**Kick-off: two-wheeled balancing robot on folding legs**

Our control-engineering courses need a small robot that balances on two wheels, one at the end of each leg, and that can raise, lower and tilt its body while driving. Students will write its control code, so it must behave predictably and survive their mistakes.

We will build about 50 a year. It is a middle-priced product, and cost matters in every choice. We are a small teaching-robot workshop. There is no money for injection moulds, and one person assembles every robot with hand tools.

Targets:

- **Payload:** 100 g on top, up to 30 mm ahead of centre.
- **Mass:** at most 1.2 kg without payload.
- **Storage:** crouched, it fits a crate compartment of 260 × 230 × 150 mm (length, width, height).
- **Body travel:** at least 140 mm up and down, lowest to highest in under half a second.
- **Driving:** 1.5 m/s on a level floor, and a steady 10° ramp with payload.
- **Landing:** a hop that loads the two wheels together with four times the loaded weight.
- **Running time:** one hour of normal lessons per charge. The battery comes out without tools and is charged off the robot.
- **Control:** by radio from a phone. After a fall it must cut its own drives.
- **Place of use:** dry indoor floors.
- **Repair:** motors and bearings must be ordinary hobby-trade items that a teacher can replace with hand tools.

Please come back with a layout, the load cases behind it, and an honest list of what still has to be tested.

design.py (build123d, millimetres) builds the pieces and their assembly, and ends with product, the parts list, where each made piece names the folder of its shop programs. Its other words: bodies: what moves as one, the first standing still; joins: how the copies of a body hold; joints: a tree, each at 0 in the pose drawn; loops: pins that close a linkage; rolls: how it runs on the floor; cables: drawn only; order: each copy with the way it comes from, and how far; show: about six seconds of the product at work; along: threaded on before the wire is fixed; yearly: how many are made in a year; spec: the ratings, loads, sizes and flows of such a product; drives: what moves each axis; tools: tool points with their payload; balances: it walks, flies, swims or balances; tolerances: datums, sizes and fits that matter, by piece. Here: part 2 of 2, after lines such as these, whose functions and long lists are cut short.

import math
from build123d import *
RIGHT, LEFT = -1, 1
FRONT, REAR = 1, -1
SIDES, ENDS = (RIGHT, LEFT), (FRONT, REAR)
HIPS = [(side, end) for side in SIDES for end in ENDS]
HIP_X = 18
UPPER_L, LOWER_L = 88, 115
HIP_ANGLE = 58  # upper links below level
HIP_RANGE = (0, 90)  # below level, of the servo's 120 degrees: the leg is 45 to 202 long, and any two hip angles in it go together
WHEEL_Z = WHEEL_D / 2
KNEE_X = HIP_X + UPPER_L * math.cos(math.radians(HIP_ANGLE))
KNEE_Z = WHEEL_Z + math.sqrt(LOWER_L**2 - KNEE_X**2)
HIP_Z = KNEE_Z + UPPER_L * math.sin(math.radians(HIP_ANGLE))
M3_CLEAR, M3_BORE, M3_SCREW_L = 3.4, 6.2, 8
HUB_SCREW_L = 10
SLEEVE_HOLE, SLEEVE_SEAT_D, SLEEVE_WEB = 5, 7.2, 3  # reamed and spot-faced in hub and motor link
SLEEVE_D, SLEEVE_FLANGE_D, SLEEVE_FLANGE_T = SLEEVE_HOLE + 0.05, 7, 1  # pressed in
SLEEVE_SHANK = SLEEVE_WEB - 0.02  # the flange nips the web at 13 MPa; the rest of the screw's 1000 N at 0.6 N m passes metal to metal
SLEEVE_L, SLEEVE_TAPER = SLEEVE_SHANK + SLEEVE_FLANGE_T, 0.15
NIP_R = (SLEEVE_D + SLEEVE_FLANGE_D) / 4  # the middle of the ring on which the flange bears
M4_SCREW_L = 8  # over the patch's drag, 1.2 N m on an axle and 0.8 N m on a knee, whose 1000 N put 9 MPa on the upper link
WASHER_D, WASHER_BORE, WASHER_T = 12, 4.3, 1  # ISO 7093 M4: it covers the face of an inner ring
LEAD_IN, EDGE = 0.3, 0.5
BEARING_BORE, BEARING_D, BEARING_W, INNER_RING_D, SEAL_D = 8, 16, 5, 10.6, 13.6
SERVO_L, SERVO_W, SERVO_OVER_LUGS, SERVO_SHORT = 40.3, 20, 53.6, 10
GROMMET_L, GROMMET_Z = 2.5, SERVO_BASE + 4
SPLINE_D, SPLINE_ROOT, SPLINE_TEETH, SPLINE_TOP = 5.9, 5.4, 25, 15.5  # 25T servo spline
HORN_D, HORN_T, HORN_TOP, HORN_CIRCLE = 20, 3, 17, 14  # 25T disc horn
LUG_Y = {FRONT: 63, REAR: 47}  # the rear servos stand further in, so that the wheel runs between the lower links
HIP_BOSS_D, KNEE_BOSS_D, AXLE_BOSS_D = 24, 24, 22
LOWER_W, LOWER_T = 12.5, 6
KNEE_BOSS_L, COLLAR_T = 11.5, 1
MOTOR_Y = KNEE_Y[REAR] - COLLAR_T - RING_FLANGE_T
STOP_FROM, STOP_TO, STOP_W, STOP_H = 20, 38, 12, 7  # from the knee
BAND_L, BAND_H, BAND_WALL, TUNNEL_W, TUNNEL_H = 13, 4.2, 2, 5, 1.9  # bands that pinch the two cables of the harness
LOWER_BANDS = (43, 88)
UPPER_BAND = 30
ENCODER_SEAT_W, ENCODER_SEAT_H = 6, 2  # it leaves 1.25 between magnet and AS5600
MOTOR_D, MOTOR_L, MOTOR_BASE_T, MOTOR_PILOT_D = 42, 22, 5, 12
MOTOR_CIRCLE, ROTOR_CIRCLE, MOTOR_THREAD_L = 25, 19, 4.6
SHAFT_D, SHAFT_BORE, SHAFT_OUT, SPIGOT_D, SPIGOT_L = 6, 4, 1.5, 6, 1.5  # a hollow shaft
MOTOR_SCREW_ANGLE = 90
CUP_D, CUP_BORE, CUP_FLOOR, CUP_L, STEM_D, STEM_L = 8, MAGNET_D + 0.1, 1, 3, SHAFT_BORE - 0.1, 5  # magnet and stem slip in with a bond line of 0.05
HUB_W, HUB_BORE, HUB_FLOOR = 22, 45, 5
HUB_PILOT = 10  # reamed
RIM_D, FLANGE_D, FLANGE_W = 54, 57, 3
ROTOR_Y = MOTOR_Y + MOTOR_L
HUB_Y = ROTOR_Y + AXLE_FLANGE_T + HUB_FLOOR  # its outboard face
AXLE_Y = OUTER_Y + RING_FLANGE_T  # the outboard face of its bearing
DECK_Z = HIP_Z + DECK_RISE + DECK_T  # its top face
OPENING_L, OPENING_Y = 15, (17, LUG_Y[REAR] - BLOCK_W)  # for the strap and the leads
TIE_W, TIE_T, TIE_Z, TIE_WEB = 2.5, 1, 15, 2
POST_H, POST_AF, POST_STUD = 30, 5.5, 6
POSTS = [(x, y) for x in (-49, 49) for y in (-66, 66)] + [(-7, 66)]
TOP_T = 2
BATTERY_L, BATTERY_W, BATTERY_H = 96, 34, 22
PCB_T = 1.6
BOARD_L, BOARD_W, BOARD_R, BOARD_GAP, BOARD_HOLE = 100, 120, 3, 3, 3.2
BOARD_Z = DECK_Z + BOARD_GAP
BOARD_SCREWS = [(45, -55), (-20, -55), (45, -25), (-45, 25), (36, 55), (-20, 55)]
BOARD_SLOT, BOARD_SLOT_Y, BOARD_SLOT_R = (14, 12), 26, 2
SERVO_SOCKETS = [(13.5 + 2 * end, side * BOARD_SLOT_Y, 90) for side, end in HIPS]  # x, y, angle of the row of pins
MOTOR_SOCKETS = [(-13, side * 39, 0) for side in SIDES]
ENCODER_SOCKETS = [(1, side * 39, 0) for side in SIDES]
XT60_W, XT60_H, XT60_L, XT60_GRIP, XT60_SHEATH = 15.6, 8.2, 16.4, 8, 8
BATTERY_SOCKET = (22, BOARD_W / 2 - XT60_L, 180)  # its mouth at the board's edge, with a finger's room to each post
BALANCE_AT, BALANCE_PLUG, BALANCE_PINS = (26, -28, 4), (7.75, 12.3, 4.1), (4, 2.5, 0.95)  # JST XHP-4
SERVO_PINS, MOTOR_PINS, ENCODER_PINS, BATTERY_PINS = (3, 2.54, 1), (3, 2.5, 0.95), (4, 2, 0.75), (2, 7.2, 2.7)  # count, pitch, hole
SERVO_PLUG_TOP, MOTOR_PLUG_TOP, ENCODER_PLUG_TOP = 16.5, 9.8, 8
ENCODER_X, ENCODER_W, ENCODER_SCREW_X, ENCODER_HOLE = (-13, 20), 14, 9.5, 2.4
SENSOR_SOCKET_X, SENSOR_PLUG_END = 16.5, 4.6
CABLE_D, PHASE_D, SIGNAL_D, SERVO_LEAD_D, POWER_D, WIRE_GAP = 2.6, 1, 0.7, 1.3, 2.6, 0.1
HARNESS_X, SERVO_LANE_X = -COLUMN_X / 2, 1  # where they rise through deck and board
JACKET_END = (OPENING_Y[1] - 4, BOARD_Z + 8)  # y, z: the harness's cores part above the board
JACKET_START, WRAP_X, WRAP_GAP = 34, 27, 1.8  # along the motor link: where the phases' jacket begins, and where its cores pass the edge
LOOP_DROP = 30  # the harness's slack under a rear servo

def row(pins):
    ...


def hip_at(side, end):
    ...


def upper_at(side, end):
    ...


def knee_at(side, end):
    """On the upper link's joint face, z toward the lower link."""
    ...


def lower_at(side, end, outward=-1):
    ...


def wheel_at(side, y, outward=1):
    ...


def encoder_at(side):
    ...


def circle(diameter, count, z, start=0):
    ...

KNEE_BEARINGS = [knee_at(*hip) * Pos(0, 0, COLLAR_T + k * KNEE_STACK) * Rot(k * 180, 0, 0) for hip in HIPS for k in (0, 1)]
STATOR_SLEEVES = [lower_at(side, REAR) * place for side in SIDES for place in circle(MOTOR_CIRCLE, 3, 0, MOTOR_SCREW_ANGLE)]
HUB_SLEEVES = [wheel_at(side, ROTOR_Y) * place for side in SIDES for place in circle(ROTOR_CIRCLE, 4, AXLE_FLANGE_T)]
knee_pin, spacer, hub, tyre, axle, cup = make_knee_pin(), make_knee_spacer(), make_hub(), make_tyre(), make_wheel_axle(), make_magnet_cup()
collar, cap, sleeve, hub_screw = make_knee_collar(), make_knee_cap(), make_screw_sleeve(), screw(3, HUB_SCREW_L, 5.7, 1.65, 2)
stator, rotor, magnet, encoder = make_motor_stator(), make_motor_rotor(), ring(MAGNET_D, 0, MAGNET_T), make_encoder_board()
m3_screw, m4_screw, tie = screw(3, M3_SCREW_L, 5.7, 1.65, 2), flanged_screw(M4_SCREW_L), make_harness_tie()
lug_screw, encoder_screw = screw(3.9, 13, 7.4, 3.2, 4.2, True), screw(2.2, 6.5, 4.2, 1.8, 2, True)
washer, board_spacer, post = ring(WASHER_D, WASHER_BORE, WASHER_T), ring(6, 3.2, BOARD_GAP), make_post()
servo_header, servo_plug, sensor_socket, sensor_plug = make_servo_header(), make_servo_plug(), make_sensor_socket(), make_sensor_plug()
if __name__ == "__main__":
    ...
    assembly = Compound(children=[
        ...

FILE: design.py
        *[encoder_at(side) * Pos(SENSOR_SOCKET_X, 0, 0) * sensor_plug for side in SIDES],  # Sensor plug
        *[lower_at(side, REAR) * Pos(k * ENCODER_SCREW_X, 0, LOWER_T + ENCODER_SEAT_H + PCB_T) * encoder_screw for side in SIDES for k in (-1, 1)],  # Encoder screw
        *[wheel_at(side, MOTOR_Y) * rotor for side in SIDES],  # Wheel motor rotor
        *[wheel_at(side, MOTOR_Y - SHAFT_OUT, -1) * cup for side in SIDES],  # Magnet cup
        *[wheel_at(side, MOTOR_Y - SHAFT_OUT - CUP_FLOOR, -1) * magnet for side in SIDES],  # Encoder magnet
        *[wheel_at(side, ROTOR_Y) * axle for side in SIDES],  # Wheel axle
        *[wheel_at(side, HUB_Y, -1) * hub for side in SIDES],  # Hub
        *[wheel_at(side, HUB_Y - FLANGE_W, -1) * tyre for side in SIDES],  # Tyre
        *[place * Pos(0, 0, SLEEVE_L) * hub_screw for place in HUB_SLEEVES],  # Hub screw, nylon patch
        *[wheel_at(side, AXLE_Y) * washer for side in SIDES],  # Axle washer
        *[wheel_at(side, AXLE_Y + WASHER_T) * m4_screw for side in SIDES],  # Axle screw, nylon patch
    ])


# ---------------------------------------------------------------- product

WHITE, BLUE, BLACK = "#e9ebee plastic", "#4a6d94 plastic", "black plastic"
BROWN, RED, ORANGE = "#3c2418 rubber", "#6e1c18 rubber", "#96601e rubber"
SERVO = "standard digital servo 20 kg cm, 6 V 2.5 A, metal gears 275:1, two ball bearings, potentiometer"
MOTOR = "gimbal motor PM3510, brushless outer rotor, 12 V 1 A, 0.11 N m"
BEARING = "flanged ball bearing F688-2RS, 8 x 16 x 5"


def made(folder, material, finish):
    return {"folder": folder, "material": material, "finish": finish}


def bought(name, finish, grams=None, material=None, threads=None):
    words = {"bought": name, "finish": finish, "grams": grams, "material": material, "threads": threads}
    return {key: value for key, value in words.items() if value}


def bought_flanged(length):
    thread = {"male": True, "d": 4, "pitch": 0.7, "from": [0, 0, 0], "to": [0, 0, -length]}
    return bought(f"flanged button head screw ISO 7380-2 M4 x {length}", "zinc steel", material="steel", threads=[thread])


def m3(x, y, z0, z1, male=False):
    return {"male": male, "d": 3, "pitch": 0.5, "from": [x, y, z0], "to": [x, y, z1]}


def m3_circle(diameter, count, z0, z1, start=0):
    return [m3(place.position.X, place.position.Y, z0, z1) for place in circle(diameter, count, 0, start)]


PIECES = {
    "Deck": made("deck", "PETG", WHITE),
    "Front cross bar": made("front_cross_bar", "PETG", BLUE),
    "Rear cross bar": made("rear_cross_bar", "PETG", BLUE),
    "Top plate": made("top_plate", "acetal (POM)", WHITE),
    "Front upper link": made("front_upper_link", "PETG", WHITE),
    "Rear upper link": made("rear_upper_link", "PETG", WHITE),
    "Outer link": made("outer_link", "PETG", WHITE),
    "Motor link": made("motor_link", "PETG", WHITE),
    "Hub": made("hub", "PETG", WHITE),
    "Tyre": made("tyre", "rubber NR", "#5e3726 rubber"),
    "Wheel axle": made("wheel_axle", "aluminium 6061-T6", "aluminium"),
    "Magnet cup": made("magnet_cup", "aluminium 6061-T6", "aluminium"),
    "Knee pin": made("knee_pin", "aluminium 6061-T6", "aluminium"),
    "Knee collar": made("knee_collar", "aluminium 6061-T6", "aluminium"),
    "Knee cap": made("knee_cap", "PETG", WHITE),
    "Screw sleeve": made("screw_sleeve", "aluminium 6061-T6", "aluminium"),
    "Knee spacer": made("knee_spacer", "aluminium 6061-T6", "aluminium"),
    "Battery pad": made("battery_pad", "foam", "black foam"),
    "Main board": made("main_board", "FR4", "#15201f plastic"),
    "Encoder board": made("encoder_board", "FR4", "#12302c plastic"),
    "Servo case": bought(SERVO, "#16161f plastic", 57.5, "PA6-GF30"),
    "Servo output": bought(SERVO, "steel", 2.5, "steel", [m3(0, 0, SPLINE_TOP, SPLINE_TOP - M3_SCREW_L)]),
    "Horn": bought("aluminium disc horn 25T, 20 mm, four M3 on 14", "black paint", 2.5, "aluminium", m3_circle(HORN_CIRCLE, 4, HORN_TOP, HORN_TOP - HORN_T)),
    "Wheel motor stator": bought(MOTOR, "black paint", 42, "aluminium", m3_circle(MOTOR_CIRCLE, 3, 0, MOTOR_THREAD_L, -MOTOR_SCREW_ANGLE)),
    "Wheel motor rotor": bought(MOTOR, "black paint", 28, "steel", m3_circle(ROTOR_CIRCLE, 4, MOTOR_L, MOTOR_L - MOTOR_THREAD_L)),
    "Encoder magnet": bought("MAGNET 6x2.5", "nickel"),  # magnetised across its diameter
    "Bearing outer ring": bought(BEARING, "blackened steel", 3, "steel"),
    "Bearing inner ring": bought(BEARING, "steel", 1.3, "steel"),
    # The protection board and its thermistor lie inside the pack's wrap and open the leads at 60 C or 3 V a cell.
    # The pack comes out without tools, and is charged through its XT60 and its balance plug
    "Battery": bought("lithium polymer battery 3S 11.1 V 1.8 Ah with protection board and thermistor", "#1b2560 plastic", 145),
    "Battery strap": bought("hook-and-loop strap 12 x 200", "black fabric", 2.5, "fabric") | {"flexible": True},
    "Balance plug": bought("JST XHP-4 connector housing on the battery's balance lead", WHITE, 0.4, "PA6"),
    "Harness tie": bought("cable tie 2.5 x 100, cut short", BLACK, 0.2, "PA6") | {"flexible": True},
    "Post": bought("nylon hexagon standoff M3 x 30, male-female", WHITE, 0.9, "PA6", [m3(0, 0, 0, -POST_STUD, True), m3(0, 0, POST_H, POST_H - M3_SCREW_L)]),
    "Board spacer": bought("nylon spacer 3.2 x 6 x 3", WHITE, 0.1, "PA6"),
    "Battery socket": bought("XT60PW-M board connector, 30 A", "#e0a52a plastic", 4, "PA6"),
    "Battery plug": bought("XT60H-F cable connector with sheath, 30 A", "#e0a52a plastic", 4, "PA6"),
    "Servo header": bought("pin header 1 x 3, 2.54 mm, 3 A", BLACK, 0.2, "PBT-GF30"),
    "Servo plug": bought("JR servo connector housing, 3 A", BLACK, 0.4, "PA6"),
    "Phase socket": bought("JST B3B-XH-A header, 3 A", WHITE, 0.3, "PA6"),
    "Phase plug": bought("JST XHP-3 connector housing, 3 A", WHITE, 0.3, "PA6"),
    "Signal socket": bought("JST B4B-PH-K header", BLACK, 0.3, "PA6"),
    "Signal plug": bought("JST PHR-4 connector housing", BLACK, 0.2, "PA6"),
    "Sensor socket": bought("JST SM04B-SRSS header", BLACK, 0.1, "PA6"),
    "Sensor plug": bought("JST SHR-04V connector housing", BLACK, 0.1, "PA6"),
    **{name: bought("INSERT M3x5", "brass") for name in ("Deck insert", "Bar insert")},
    "Hip washer": bought("ISO7089 M3", "zinc steel"),
    **{name: bought("ISO7380 M3x8", "blackened steel") for name in ("Board screw", "Horn screw, nylon patch", "Hip screw, nylon patch", "Stator screw, nylon patch")},
    "Hub screw, nylon patch": bought(f"ISO7380 M3x{HUB_SCREW_L}", "blackened steel"),
    **{name: bought("ISO7380 M3x8", "zinc steel") for name in ("Hanger screw, nylon patch", "Top screw")},
    **{name: bought_flanged(M4_SCREW_L) for name in ("Knee screw, nylon patch", "Axle screw, nylon patch")},
    **{name: bought("large washer ISO 7093 M4, 4.3 x 12 x 1", "blackened steel", 0.8, "steel") for name in ("Knee washer", "Axle washer")},
    "Lug screw": bought("TAPPING 3.9x13", "zinc steel"),
    "Encoder screw": bought("TAPPING 2.2x6.5", "blackened steel"),
}

NAME = {RIGHT: "right", LEFT: "left"}
END = {FRONT: "front", REAR: "rear"}
ACROSS = [0, 1, 0]
UP, DOWN = [0, 0, 1], [0, 0, -1]


def copies(piece, index, each=1):
    """The copies of a piece that belong to the hip or side of that index."""
    return [f"{piece}-{index * each + k + 1}" for k in range(each)]


def every(piece, count):
    return copies(piece, 0, count)


def of_hip(piece, side, end, each=1):
    return copies(piece, HIPS.index((side, end)), each)


def of_side(piece, side, each=1):
    return copies(piece, SIDES.index(side), each)


def axle_ring(piece, side):
    return copies(piece, len(KNEE_BEARINGS) + SIDES.index(side))


def stator_sleeves(side):
    return of_side("Screw sleeve", side, 3)


def hub_sleeves(side):
    return [f"Screw sleeve-{len(STATOR_SLEEVES) + 4 * SIDES.index(side) + k + 1}" for k in range(4)]


def upper_name(side, end):
    return of_side(f"{END[end].capitalize()} upper link", side)


def lower_name(side, end):
    return of_side("Outer link" if end == FRONT else "Motor link", side)


def thigh(side, end):
    return f"{NAME[side]} {END[end]} upper link"


def shank(side, end):
    return f"{NAME[side]} {'outer' if end == FRONT else 'motor'} link"


def wheel(side):
    return f"{NAME[side]} wheel"


def hip_joint(side, end):
    return f"{NAME[side]} {END[end]} hip"


BODIES, JOINTS, JOINS, DRIVES = {"body": []}, [], [], []
for side, end in HIPS:
    hip = (side, end)
    BODIES[thigh(*hip)] = [*upper_name(*hip), *of_hip("Hip washer", *hip, 4), *of_hip("Hip screw, nylon patch", *hip, 4), *of_hip("Bearing inner ring", *hip, 2),
                           *[of_hip(piece, *hip)[0] for piece in ("Servo output", "Horn", "Horn screw, nylon patch", "Knee pin", "Knee cap", "Knee collar", "Knee spacer", "Knee washer", "Knee screw, nylon patch")]]
    BODIES[shank(*hip)] = lower_name(*hip) + of_hip("Bearing outer ring", *hip, 2)
    JOINTS += [  # a hip's positive turn stretches the leg
        {"name": hip_joint(*hip), "type": "hinge", "on": "body", "moves": thigh(*hip), "at": hip_at(*hip).position, "axis": [0, end, 0],
         "range": [limit - HIP_ANGLE for limit in HIP_RANGE]},
        {"name": f"{NAME[side]} {END[end]} knee", "type": "hinge", "on": thigh(*hip), "moves": shank(*hip), "at": knee_at(*hip).position, "axis": [0, end, 0]}]
    DRIVES.append({"joint": hip_joint(*hip), "by": of_hip("Servo case", *hip) + of_hip("Servo output", *hip), "rated": 0.65, "peak": 2, "speed": 375, "brake": False})
    JOINS += [[*of_hip("Knee pin", *hip), *upper_name(*hip), "press"],
              [*of_hip("Knee cap", *hip), *of_hip("Knee pin", *hip), "glue"],
              [*of_hip("Bar insert", *hip), f"{END[end].capitalize()} cross bar-1", "press"],
              [*of_hip("Servo header", *hip), "Main board-1", "solder"],
              [*of_hip("Servo plug", *hip), *of_hip("Servo header", *hip), "press"],
              *[[bearing, *lower_name(*hip), "press"] for bearing in of_hip("Bearing outer ring", *hip, 2)]]
for side in SIDES:
    BODIES[shank(side, FRONT)] += axle_ring("Bearing outer ring", side)
    BODIES[shank(side, REAR)] += [*stator_sleeves(side), *of_side("Stator screw, nylon patch", side, 3), *of_side("Encoder screw", side, 2),
                                  *[of_side(piece, side)[0] for piece in ("Wheel motor stator", "Encoder board", "Sensor socket", "Sensor plug")]]
    BODIES[wheel(side)] = [*hub_sleeves(side), *of_side("Hub screw, nylon patch", side, 4), *axle_ring("Bearing inner ring", side),
                           *[of_side(piece, side)[0] for piece in ("Wheel motor rotor", "Magnet cup", "Encoder magnet", "Wheel axle", "Hub", "Tyre", "Axle washer", "Axle screw, nylon patch")]]
    JOINTS.append({"name": wheel(side), "type": "hinge", "on": shank(side, REAR), "moves": wheel(side), "at": wheel_at(side, MOTOR_Y).position, "axis": ACROSS})
    DRIVES.append({"joint": wheel(side), "by": of_side("Wheel motor stator", side) + of_side("Wheel motor rotor", side), "rated": 0.06, "peak": 0.11, "speed": 3600, "brake": False})
    JOINS += [[*axle_ring("Bearing outer ring", side), *lower_name(side, FRONT), "press"],
              *[[sleeve, *lower_name(side, REAR), "press"] for sleeve in stator_sleeves(side)],
              *[[sleeve, *of_side("Hub", side), "press"] for sleeve in hub_sleeves(side)],
              *[of_side(a, side) + of_side(b, side) + [how] for a, b, how in (
                  ("Tyre", "Hub", "glue"), ("Encoder magnet", "Magnet cup", "glue"), ("Magnet cup", "Wheel motor rotor", "glue"), ("Sensor socket", "Encoder board", "solder"),
                  ("Sensor plug", "Sensor socket", "press"), ("Phase plug", "Phase socket", "press"), ("Signal plug", "Signal socket", "press"))],
              [*of_side("Harness tie", side), "Deck-1", "tie"],
              *[[*of_side(piece, side), "Main board-1", "solder"] for piece in ("Phase socket", "Signal socket")]]
JOINS += [*[[insert, "Deck-1", "press"] for insert in every("Deck insert", len(POSTS + BOARD_SCREWS))],
          ["Battery pad-1", "Deck-1", "glue"],
          ["Battery strap-1", "Battery-1", "tie"], ["Battery strap-1", "Deck-1", "tie"],  # it closes by hook and loop
          ["Battery socket-1", "Main board-1", "solder"], ["Battery plug-1", "Battery socket-1", "press"]]


def put(what, way=None, travel=25):
    return {"put": what} if way is None else {"put": what, "from": way, "travel": travel}


def bearing(index):
    return copies("Bearing outer ring", index) + copies("Bearing inner ring", index)


def knee_steps(side, end):
    """A lower link takes its two bearings and the spacer between them. Flat platens press on both rings of each, so that no force passes the balls."""
    k, inward = 2 * HIPS.index((side, end)), [0, -side, 0]
    proud, flush = (k + 1, k) if end == FRONT else (k, k + 1)
    return [put(lower_name(side, end)), put(bearing(proud), [0, side, 0]), put(of_hip("Knee spacer", side, end), inward), put(bearing(flush), inward)]


def thigh_steps(side, end):
    """An upper link takes pin and cap from its back, and the collar from its joint face."""
    joint, back = [0, side * end, 0], [0, -side * end, 0]
    return [put(upper_name(side, end)), *[put(of_hip(piece, side, end), way) for piece, way in (("Knee pin", back), ("Knee cap", back), ("Knee collar", joint))]]


def hip_steps(side, end):
    return [put(of_hip(piece, side, end, 4), [0, side, 0]) for piece in ("Hip washer", "Hip screw, nylon patch")]


def leg_steps(side):
    out, inward, name = [0, side, 0], [0, -side, 0], NAME[side]
    front, rear = (side, FRONT), (side, REAR)
    return [
        {"group": f"{name} encoder", "steps": [put(of_side("Encoder board", side)), put(of_side("Sensor socket", side), inward),
                                               put(of_side("Sensor plug", side), [-KNEE_X / LOWER_L, 0, (KNEE_Z - WHEEL_Z) / LOWER_L], 10)]},
        {"group": f"{name} motor", "steps": [put(of_side("Wheel motor stator", side) + of_side("Wheel motor rotor", side)),
                                             put(of_side("Magnet cup", side), inward), put(of_side("Encoder magnet", side), inward)]},
        {"group": f"{name} tyred hub", "steps": [put(of_side("Hub", side)), put(hub_sleeves(side), out), put(of_side("Tyre", side), inward)]},
        {"group": f"{name} rear thigh", "steps": thigh_steps(*rear)},
        {"group": f"{name} rear leg", "steps": [
            *knee_steps(*rear), put(stator_sleeves(side), inward),
            put([f"@{name} motor"], out), put(of_side("Stator screw, nylon patch", side, 3), inward), put([f"@{name} encoder"], inward),
            put(of_side("Encoder screw", side, 2), inward), put(of_side("Wheel axle", side), out), put([f"@{name} tyred hub"], out, 40),
            put(of_side("Hub screw, nylon patch", side, 4), out), put([f"@{name} rear thigh"], out),
            put(of_hip("Knee washer", *rear), inward), put(of_hip("Knee screw, nylon patch", *rear), inward)]},
        put([f"@{name} rear leg"], out, 60), *hip_steps(*rear),
        {"group": f"{name} front thigh", "steps": thigh_steps(*front)},
        put([f"@{name} front thigh"], out), *hip_steps(*front),
        {"group": f"{name} outer shank", "steps": [*knee_steps(*front), put(bearing(len(KNEE_BEARINGS) + SIDES.index(side)), out)]},
        put([f"@{name} outer shank"], out), put(of_hip("Knee washer", *front) + of_side("Axle washer", side), out),
        put(of_hip("Knee screw, nylon patch", *front) + of_side("Axle screw, nylon patch", side), out)]


# Plugs come on their leads, and pass no hole in a leg. The board is fast before any lead is pushed up through the openings of deck and board
ORDER = [put(["Deck-1"]), put(every("Deck insert", len(POSTS + BOARD_SCREWS)), UP), put(["Battery pad-1"], DOWN, 45),
         {"group": "controller", "steps": [put(["Main board-1"]), put(["Battery socket-1", *every("Servo header", 4), *every("Phase socket", 2), *every("Signal socket", 2)], UP)]},
         put(every("Board spacer", len(BOARD_SCREWS)), UP), put(["@controller"], UP), put(every("Board screw", len(BOARD_SCREWS)), UP)]
for end in ENDS:
    ORDER += [{"group": f"{END[end]} bar", "steps": [put([f"{END[end].capitalize()} cross bar-1"]), put([of_hip("Bar insert", side, end)[0] for side in SIDES], [end, 0, 0])]},
              put([f"@{END[end]} bar"], DOWN, 40), put([of_hip("Hanger screw, nylon patch", side, end)[0] for side in SIDES], [end, 0, 0])]
for side, end in HIPS:
    ORDER += [put(of_hip("Servo case", side, end) + of_hip("Servo output", side, end), DOWN, 40),
              *[put(of_hip(piece, side, end, each), [0, side, 0], 35) for piece, each in (("Lug screw", 4), ("Horn", 1), ("Horn screw, nylon patch", 1))]]
ORDER += [
    *leg_steps(RIGHT), *leg_steps(LEFT),
    put(every("Servo plug", 4) + every("Phase plug", 2) + every("Signal plug", 2), UP), {"put": every("Harness tie", 2), "in_place": "tied"},
    put(every("Post", len(POSTS)), UP), put(["Top plate-1"], UP), put(every("Top screw", len(POSTS)), UP),
    put(["Battery-1", "Balance plug-1"], DOWN, 60), {"put": ["Battery strap-1"], "in_place": "threaded"}, put(["Battery plug-1"], ACROSS)]


def on_link(body, place, point, way):
    """A cable's point and direction, given in a link's own frame."""
    start = (place * Pos(point)).position
    return [body, start, ((place * Pos(Vector(point) + Vector(way))).position - start).normalized()]


def on_body(side, point, way):
    """The same on the body, given for the left side."""
    return ["body", [point[0], side * point[1], point[2]], Vector(way[0], side * way[1], way[2]).normalized()]


def harness(side, lane, start):
    """One cable from the wheel: under the bands of the motor link, in a loop round the knee's screw, over the crouch stop, under the band of the rear upper link, in a loop
    under the servo that feeds the hip's range, and past its tie up through deck and board. lane: -1 for the motor's cable, 1 for the encoder's."""
    low, high, r = lower_at(side, REAR), upper_at(side, REAR), CABLE_D / 2
    u, y = lane * r, -side * lane * (TUNNEL_W / 2 - r)
    x0, y0 = HARNESS_X, OPENING_Y[1] - r
    return [
        *[on_link(shank(side, REAR), low, *step) for step in start],
        *[on_link(shank(side, REAR), low, (x + k * BAND_L / 2, y, LOWER_T + r), (1, 0, 0)) for x in LOWER_BANDS for k in (-1, 1)],
        on_link(shank(side, REAR), low, (LOWER_L - KNEE_BOSS_D / 2, y, KNEE_BOSS_L + 2), (1, 0, 2.5)),
        on_link(shank(side, REAR), low, (LOWER_L + 9 - 0.6 * u, y - side * 9, KNEE_BOSS_L + 8), (1, -side * 4, -0.5)),
        on_link(thigh(side, REAR), high, (UPPER_L - STOP_TO, y, -STOP_H - r), (-1, 0, 0.6)),
        *[on_link(thigh(side, REAR), high, (UPPER_BAND + k * BAND_L / 2, y, -r), (-1, 0, 0)) for k in (1, -1)],
        on_body(side, (u - HIP_X - 7.5, LUG_Y[REAR] + 5, HIP_Z - 12.5 - 0.6 * u), (0, -1, -0.1)),
        on_body(side, (u - HIP_X - 7, LUG_Y[REAR] - 7 + 0.3 * u, HIP_Z - 21), (0.1, -1, -1.1)),
        on_body(side, (x0 - 10, y0 - r + u, HIP_Z - LOOP_DROP), (1, 0, 0)),
        on_body(side, (x0, y0 - r + u, HIP_Z - LOOP_DROP + 10), UP),
        on_body(side, (x0 + 0.7 * u, y0 - r + 0.7 * u, HIP_Z - 4), UP),
        on_body(side, (x0 + u, y0, HIP_Z + TIE_Z), UP), on_body(side, (x0 + u, *JACKET_END), UP)]


def phase_cable(side):
    return harness(side, -1, [((JACKET_START, side * (TUNNEL_W - CABLE_D) / 2, LOWER_T + CABLE_D / 2), (1, 0, 0))])


def motor_core(side, pin):
    """One core from the motor's base round the motor link's rear edge into its jacket. The lead is laid in from the side, with its plug on."""
    u, under, over = pin / MOTOR_PINS[1] * (PHASE_D + WIRE_GAP), -MOTOR_BASE_T / 2, LOWER_T + CABLE_D / 2
    edge, corner = LOWER_W / 2 + WRAP_GAP, LOWER_W / 2 - WRAP_GAP
    steps = [((MOTOR_D / 2, u, under), (1, 0, 0)), ((WRAP_X - 1.5 - u, corner, under), (0.2, 1, 0)), ((WRAP_X - u, edge, (under + over) / 2), (0.25, 0, 1)),
             ((WRAP_X + 2 - u, corner, over), (0.5, -1, 0)), ((JACKET_START, (TUNNEL_W - CABLE_D - u) / 2, over), (1, 0, 0))]
    return [on_link(shank(side, REAR), lower_at(side, REAR), (x, side * y, z), (dx, side * dy, dz)) for (x, y, z), (dx, dy, dz) in steps]


def signal_cable(side):
    return harness(side, 1, [((SENSOR_SOCKET_X + SENSOR_PLUG_END, 0, LOWER_T + ENCODER_SEAT_H + PCB_T + 1.5), (1, 0, 0))])


def core(side, lane, place, pin, plug_top):
    """One core from the end of its cable's jacket to its pin."""
    x0, (y0, z0), x1, y1 = HARNESS_X + lane * CABLE_D / 2 + pin / 4, JACKET_END, place[0] + pin, abs(place[1])
    return [on_body(side, (x0, y0, z0), UP), on_body(side, ((x0 + x1) / 2, (y0 + y1) / 2, z0 + 9), (x1 - x0, y1 - y0, 0)),
            on_body(side, (x1, y1, BOARD_Z + PCB_T + plug_top), DOWN)]


def servo_wire(side, end, pin):
    """One wire from the servo's grommet up through deck and board. A front lead first turns inboard, past the column."""
    x, y, _ = SERVO_SOCKETS[HIPS.index((side, end))]
    u, top = side * pin / SERVO_PINS[1] * (SERVO_LEAD_D + WIRE_GAP), BOARD_Z + PCB_T + SERVO_PLUG_TOP
    exit_x, exit_y, y1 = end * (HIP_X - SERVO_SHORT - GROMMET_L), LUG_Y[end] + GROMMET_Z, abs(y) + side * pin
    x0, y0 = (SERVO_LANE_X, BOARD_SLOT_Y + 2 + u) if end == FRONT else (SERVO_LANE_X - u, exit_y)
    turn = [on_body(side, (x0, exit_y - 4.5, HIP_Z + u), (0, -1, 0))] if end == FRONT else []
    return [on_body(side, (exit_x, exit_y, HIP_Z + u), (-end, 0, 0)), *turn, on_body(side, (x0, y0, HIP_Z + 7), UP), on_body(side, (x0, y0, top), UP),
            on_body(side, ((x0 + x) / 2, (y0 + y1) / 2, top + 6 + end), (x - x0, y1 - y0, 0)), on_body(side, (x, y1, top), DOWN)]


def battery_lead(pole):
    """From the pack's front corner over the left front servo, and in an open loop round the deck's edge to the plug."""
    x, y, z = BATTERY_SOCKET[0] + pole * BATTERY_PINS[1] / 2, BOARD_W / 2 + XT60_GRIP + XT60_SHEATH, BOARD_Z + PCB_T + XT60_H / 2
    r = 3.2 * POWER_D
    return [on_body(LEFT, (BATTERY_L / 2 - 6 + pole * POWER_D * 0.7, BATTERY_W / 2, HIP_Z + 14), (0, 1, 0)), on_body(LEFT, (x, LUG_Y[REAR], z - 2 * r - 1), (0, 1, 0)),
            on_body(LEFT, (x, y, z - 2 * r), (0, 1, 0)), on_body(LEFT, (x, y + r, z - r), UP), on_body(LEFT, (x, y, z), (0, -1, 0))]


def balance_wire(pin):
    """From the pack's other front corner to the plug, which the four short wires carry beside it."""
    x, y, z = BALANCE_AT
    return [on_body(LEFT, (BATTERY_L / 2 - 8 - pin * 0.6, -BATTERY_W / 2, HIP_Z + z), (0, -1, 0)), on_body(LEFT, (x, y + pin, HIP_Z + z), (-1, 0, 0))]


# Rails, all behind the 10 A fuse and the power switch at the main board's rear edge, which cuts every drive:
#   11.1 V, 9 A at peak, from the battery by two 16 AWG leads and the XT60; four 22 AWG balance wires serve the charger
#   6 V, 5 A for each leg, from an XL4015 converter of its own
#   3.3 V, 2 A, from an AP63203 converter, for the ESP32, the MPU-6050 and the encoders
# The ESP32 reads the battery's volts and current. After a fall, a stall of 3 s or at 10.2 V it puts both 6 V rails and both wheel drivers to sleep
# Hip servos, 2.5 A at stall: 6 V rail and one ESP32 pulse output each, by their own three-wire 22 AWG leads to J2 to J5
# Wheel motors, 1 A at peak: one DRV8313 each on 11.1 V, by a cable of three 26 AWG cores to J6 and J7
# Wheel encoders, AS5600: 3.3 V and one I2C bus each, by a screened cable of four 30 AWG cores to J8 and J9, the screen crimped with ground there
# Inertial sensor, MPU-6050: 3.3 V and a third I2C bus, which stays on the main board
CABLES = [
    *[{"d": CABLE_D, "finish": "black rubber", "through": cable(side)} for side in SIDES for cable in (phase_cable, signal_cable)],
    *[{"d": PHASE_D, "finish": "black rubber", "through": motor_core(side, pin)} for side in SIDES for pin, _ in row(MOTOR_PINS)],
    *[{"d": PHASE_D, "finish": "black rubber", "through": core(side, -1, place, pin, MOTOR_PLUG_TOP)} for side, place in zip(SIDES, MOTOR_SOCKETS) for pin, _ in row(MOTOR_PINS)],
    *[{"d": SIGNAL_D, "finish": "black rubber", "through": core(side, 1, place, pin, ENCODER_PLUG_TOP)} for side, place in zip(SIDES, ENCODER_SOCKETS) for pin, _ in row(ENCODER_PINS)],
    *[{"d": SERVO_LEAD_D, "finish": finish, "through": servo_wire(*hip, pin)} for hip in HIPS for (pin, _), finish in zip(row(SERVO_PINS), (BROWN, RED, ORANGE))],
    *[{"d": POWER_D, "finish": finish, "through": battery_lead(pole)} for pole, finish in ((1, RED), (-1, "black rubber"))],
    *[{"d": SERVO_LEAD_D, "finish": "black rubber" if pin < BALANCE_PINS[1] else RED, "through": balance_wire(pin)} for pin, _ in row(BALANCE_PINS)]]


def stance(right, left, swing=0):
    return {hip_joint(side, end): (right if side == RIGHT else left) - end * swing for side, end in HIPS}


def seat_heights(diameter, count, z, start=0):
    return [{"at": (place * Pos(0, NIP_R)).position, "place": 0.03} for place in circle(diameter, count, z, start)]


# A sleeve's nip is 0.07 at most, which takes 870 N of its screw's 1000, so that its foot always seats on metal
TOLERANCES = {
    "Hub": {"datums": [[0, HUB_PILOT / 2 + 1, HUB_FLOOR], [0, 0, HUB_FLOOR - 1]], "features": seat_heights(ROTOR_CIRCLE, 4, HUB_FLOOR - SLEEVE_WEB)},
    "Motor link": {"datums": [[0, -MOTOR_CIRCLE / 2, 0], [0, 0, 1]], "features": seat_heights(MOTOR_CIRCLE, 3, SLEEVE_WEB, MOTOR_SCREW_ANGLE)},
    "Screw sleeve": {"datums": [[M3_CLEAR / 2 + LEAD_IN, 0, 0], [SLEEVE_D / 2, 0, 1]], "features": [{"at": [NIP_R, 0, SLEEVE_SHANK], "place": 0.02}]}}

product = {
    "name": "Wheel-legged balancing robot",
    "yearly": 50,
    "balances": True,
    "pieces": PIECES,
    "bodies": BODIES,
    "joins": JOINS,
    "joints": JOINTS,
    "loops": [{"between": [wheel(side), shank(side, FRONT)], "at": wheel_at(side, AXLE_Y - BEARING_W / 2).position, "axis": ACROSS} for side in SIDES],
    "drives": DRIVES,
    "rolls": {"along": [1, 0, 0], "wheels": [[wheel(side), *of_side("Tyre", side)] for side in SIDES]},
    "tools": [{"on": "Top plate-1", "at": [30, 0, DECK_Z + POST_H + TOP_T], "payload_kg": 0.1}],
    "cables": CABLES,
    "order": ORDER,
    "tolerances": TOLERANCES,
    "show": [
        {"move": {"roll": 150}, "seconds": 1},
        {"move": {**stance(-52, -52), "roll": 280}, "seconds": 1.3},
        {"move": {**stance(16, 16), "roll": 200}, "seconds": 1.3},
        {"move": {**stance(-20, -20, 10), "roll": 80}, "seconds": 0.9},
        {"move": {**stance(-20, -20, -10), "roll": -40}, "seconds": 0.8},
        {"move": {**stance(0, 0), "roll": 0}, "seconds": 0.9}],
    "spec": {"grams": 1000, "volts": 11.1, "watts": 12, "run_hours": 1},
}
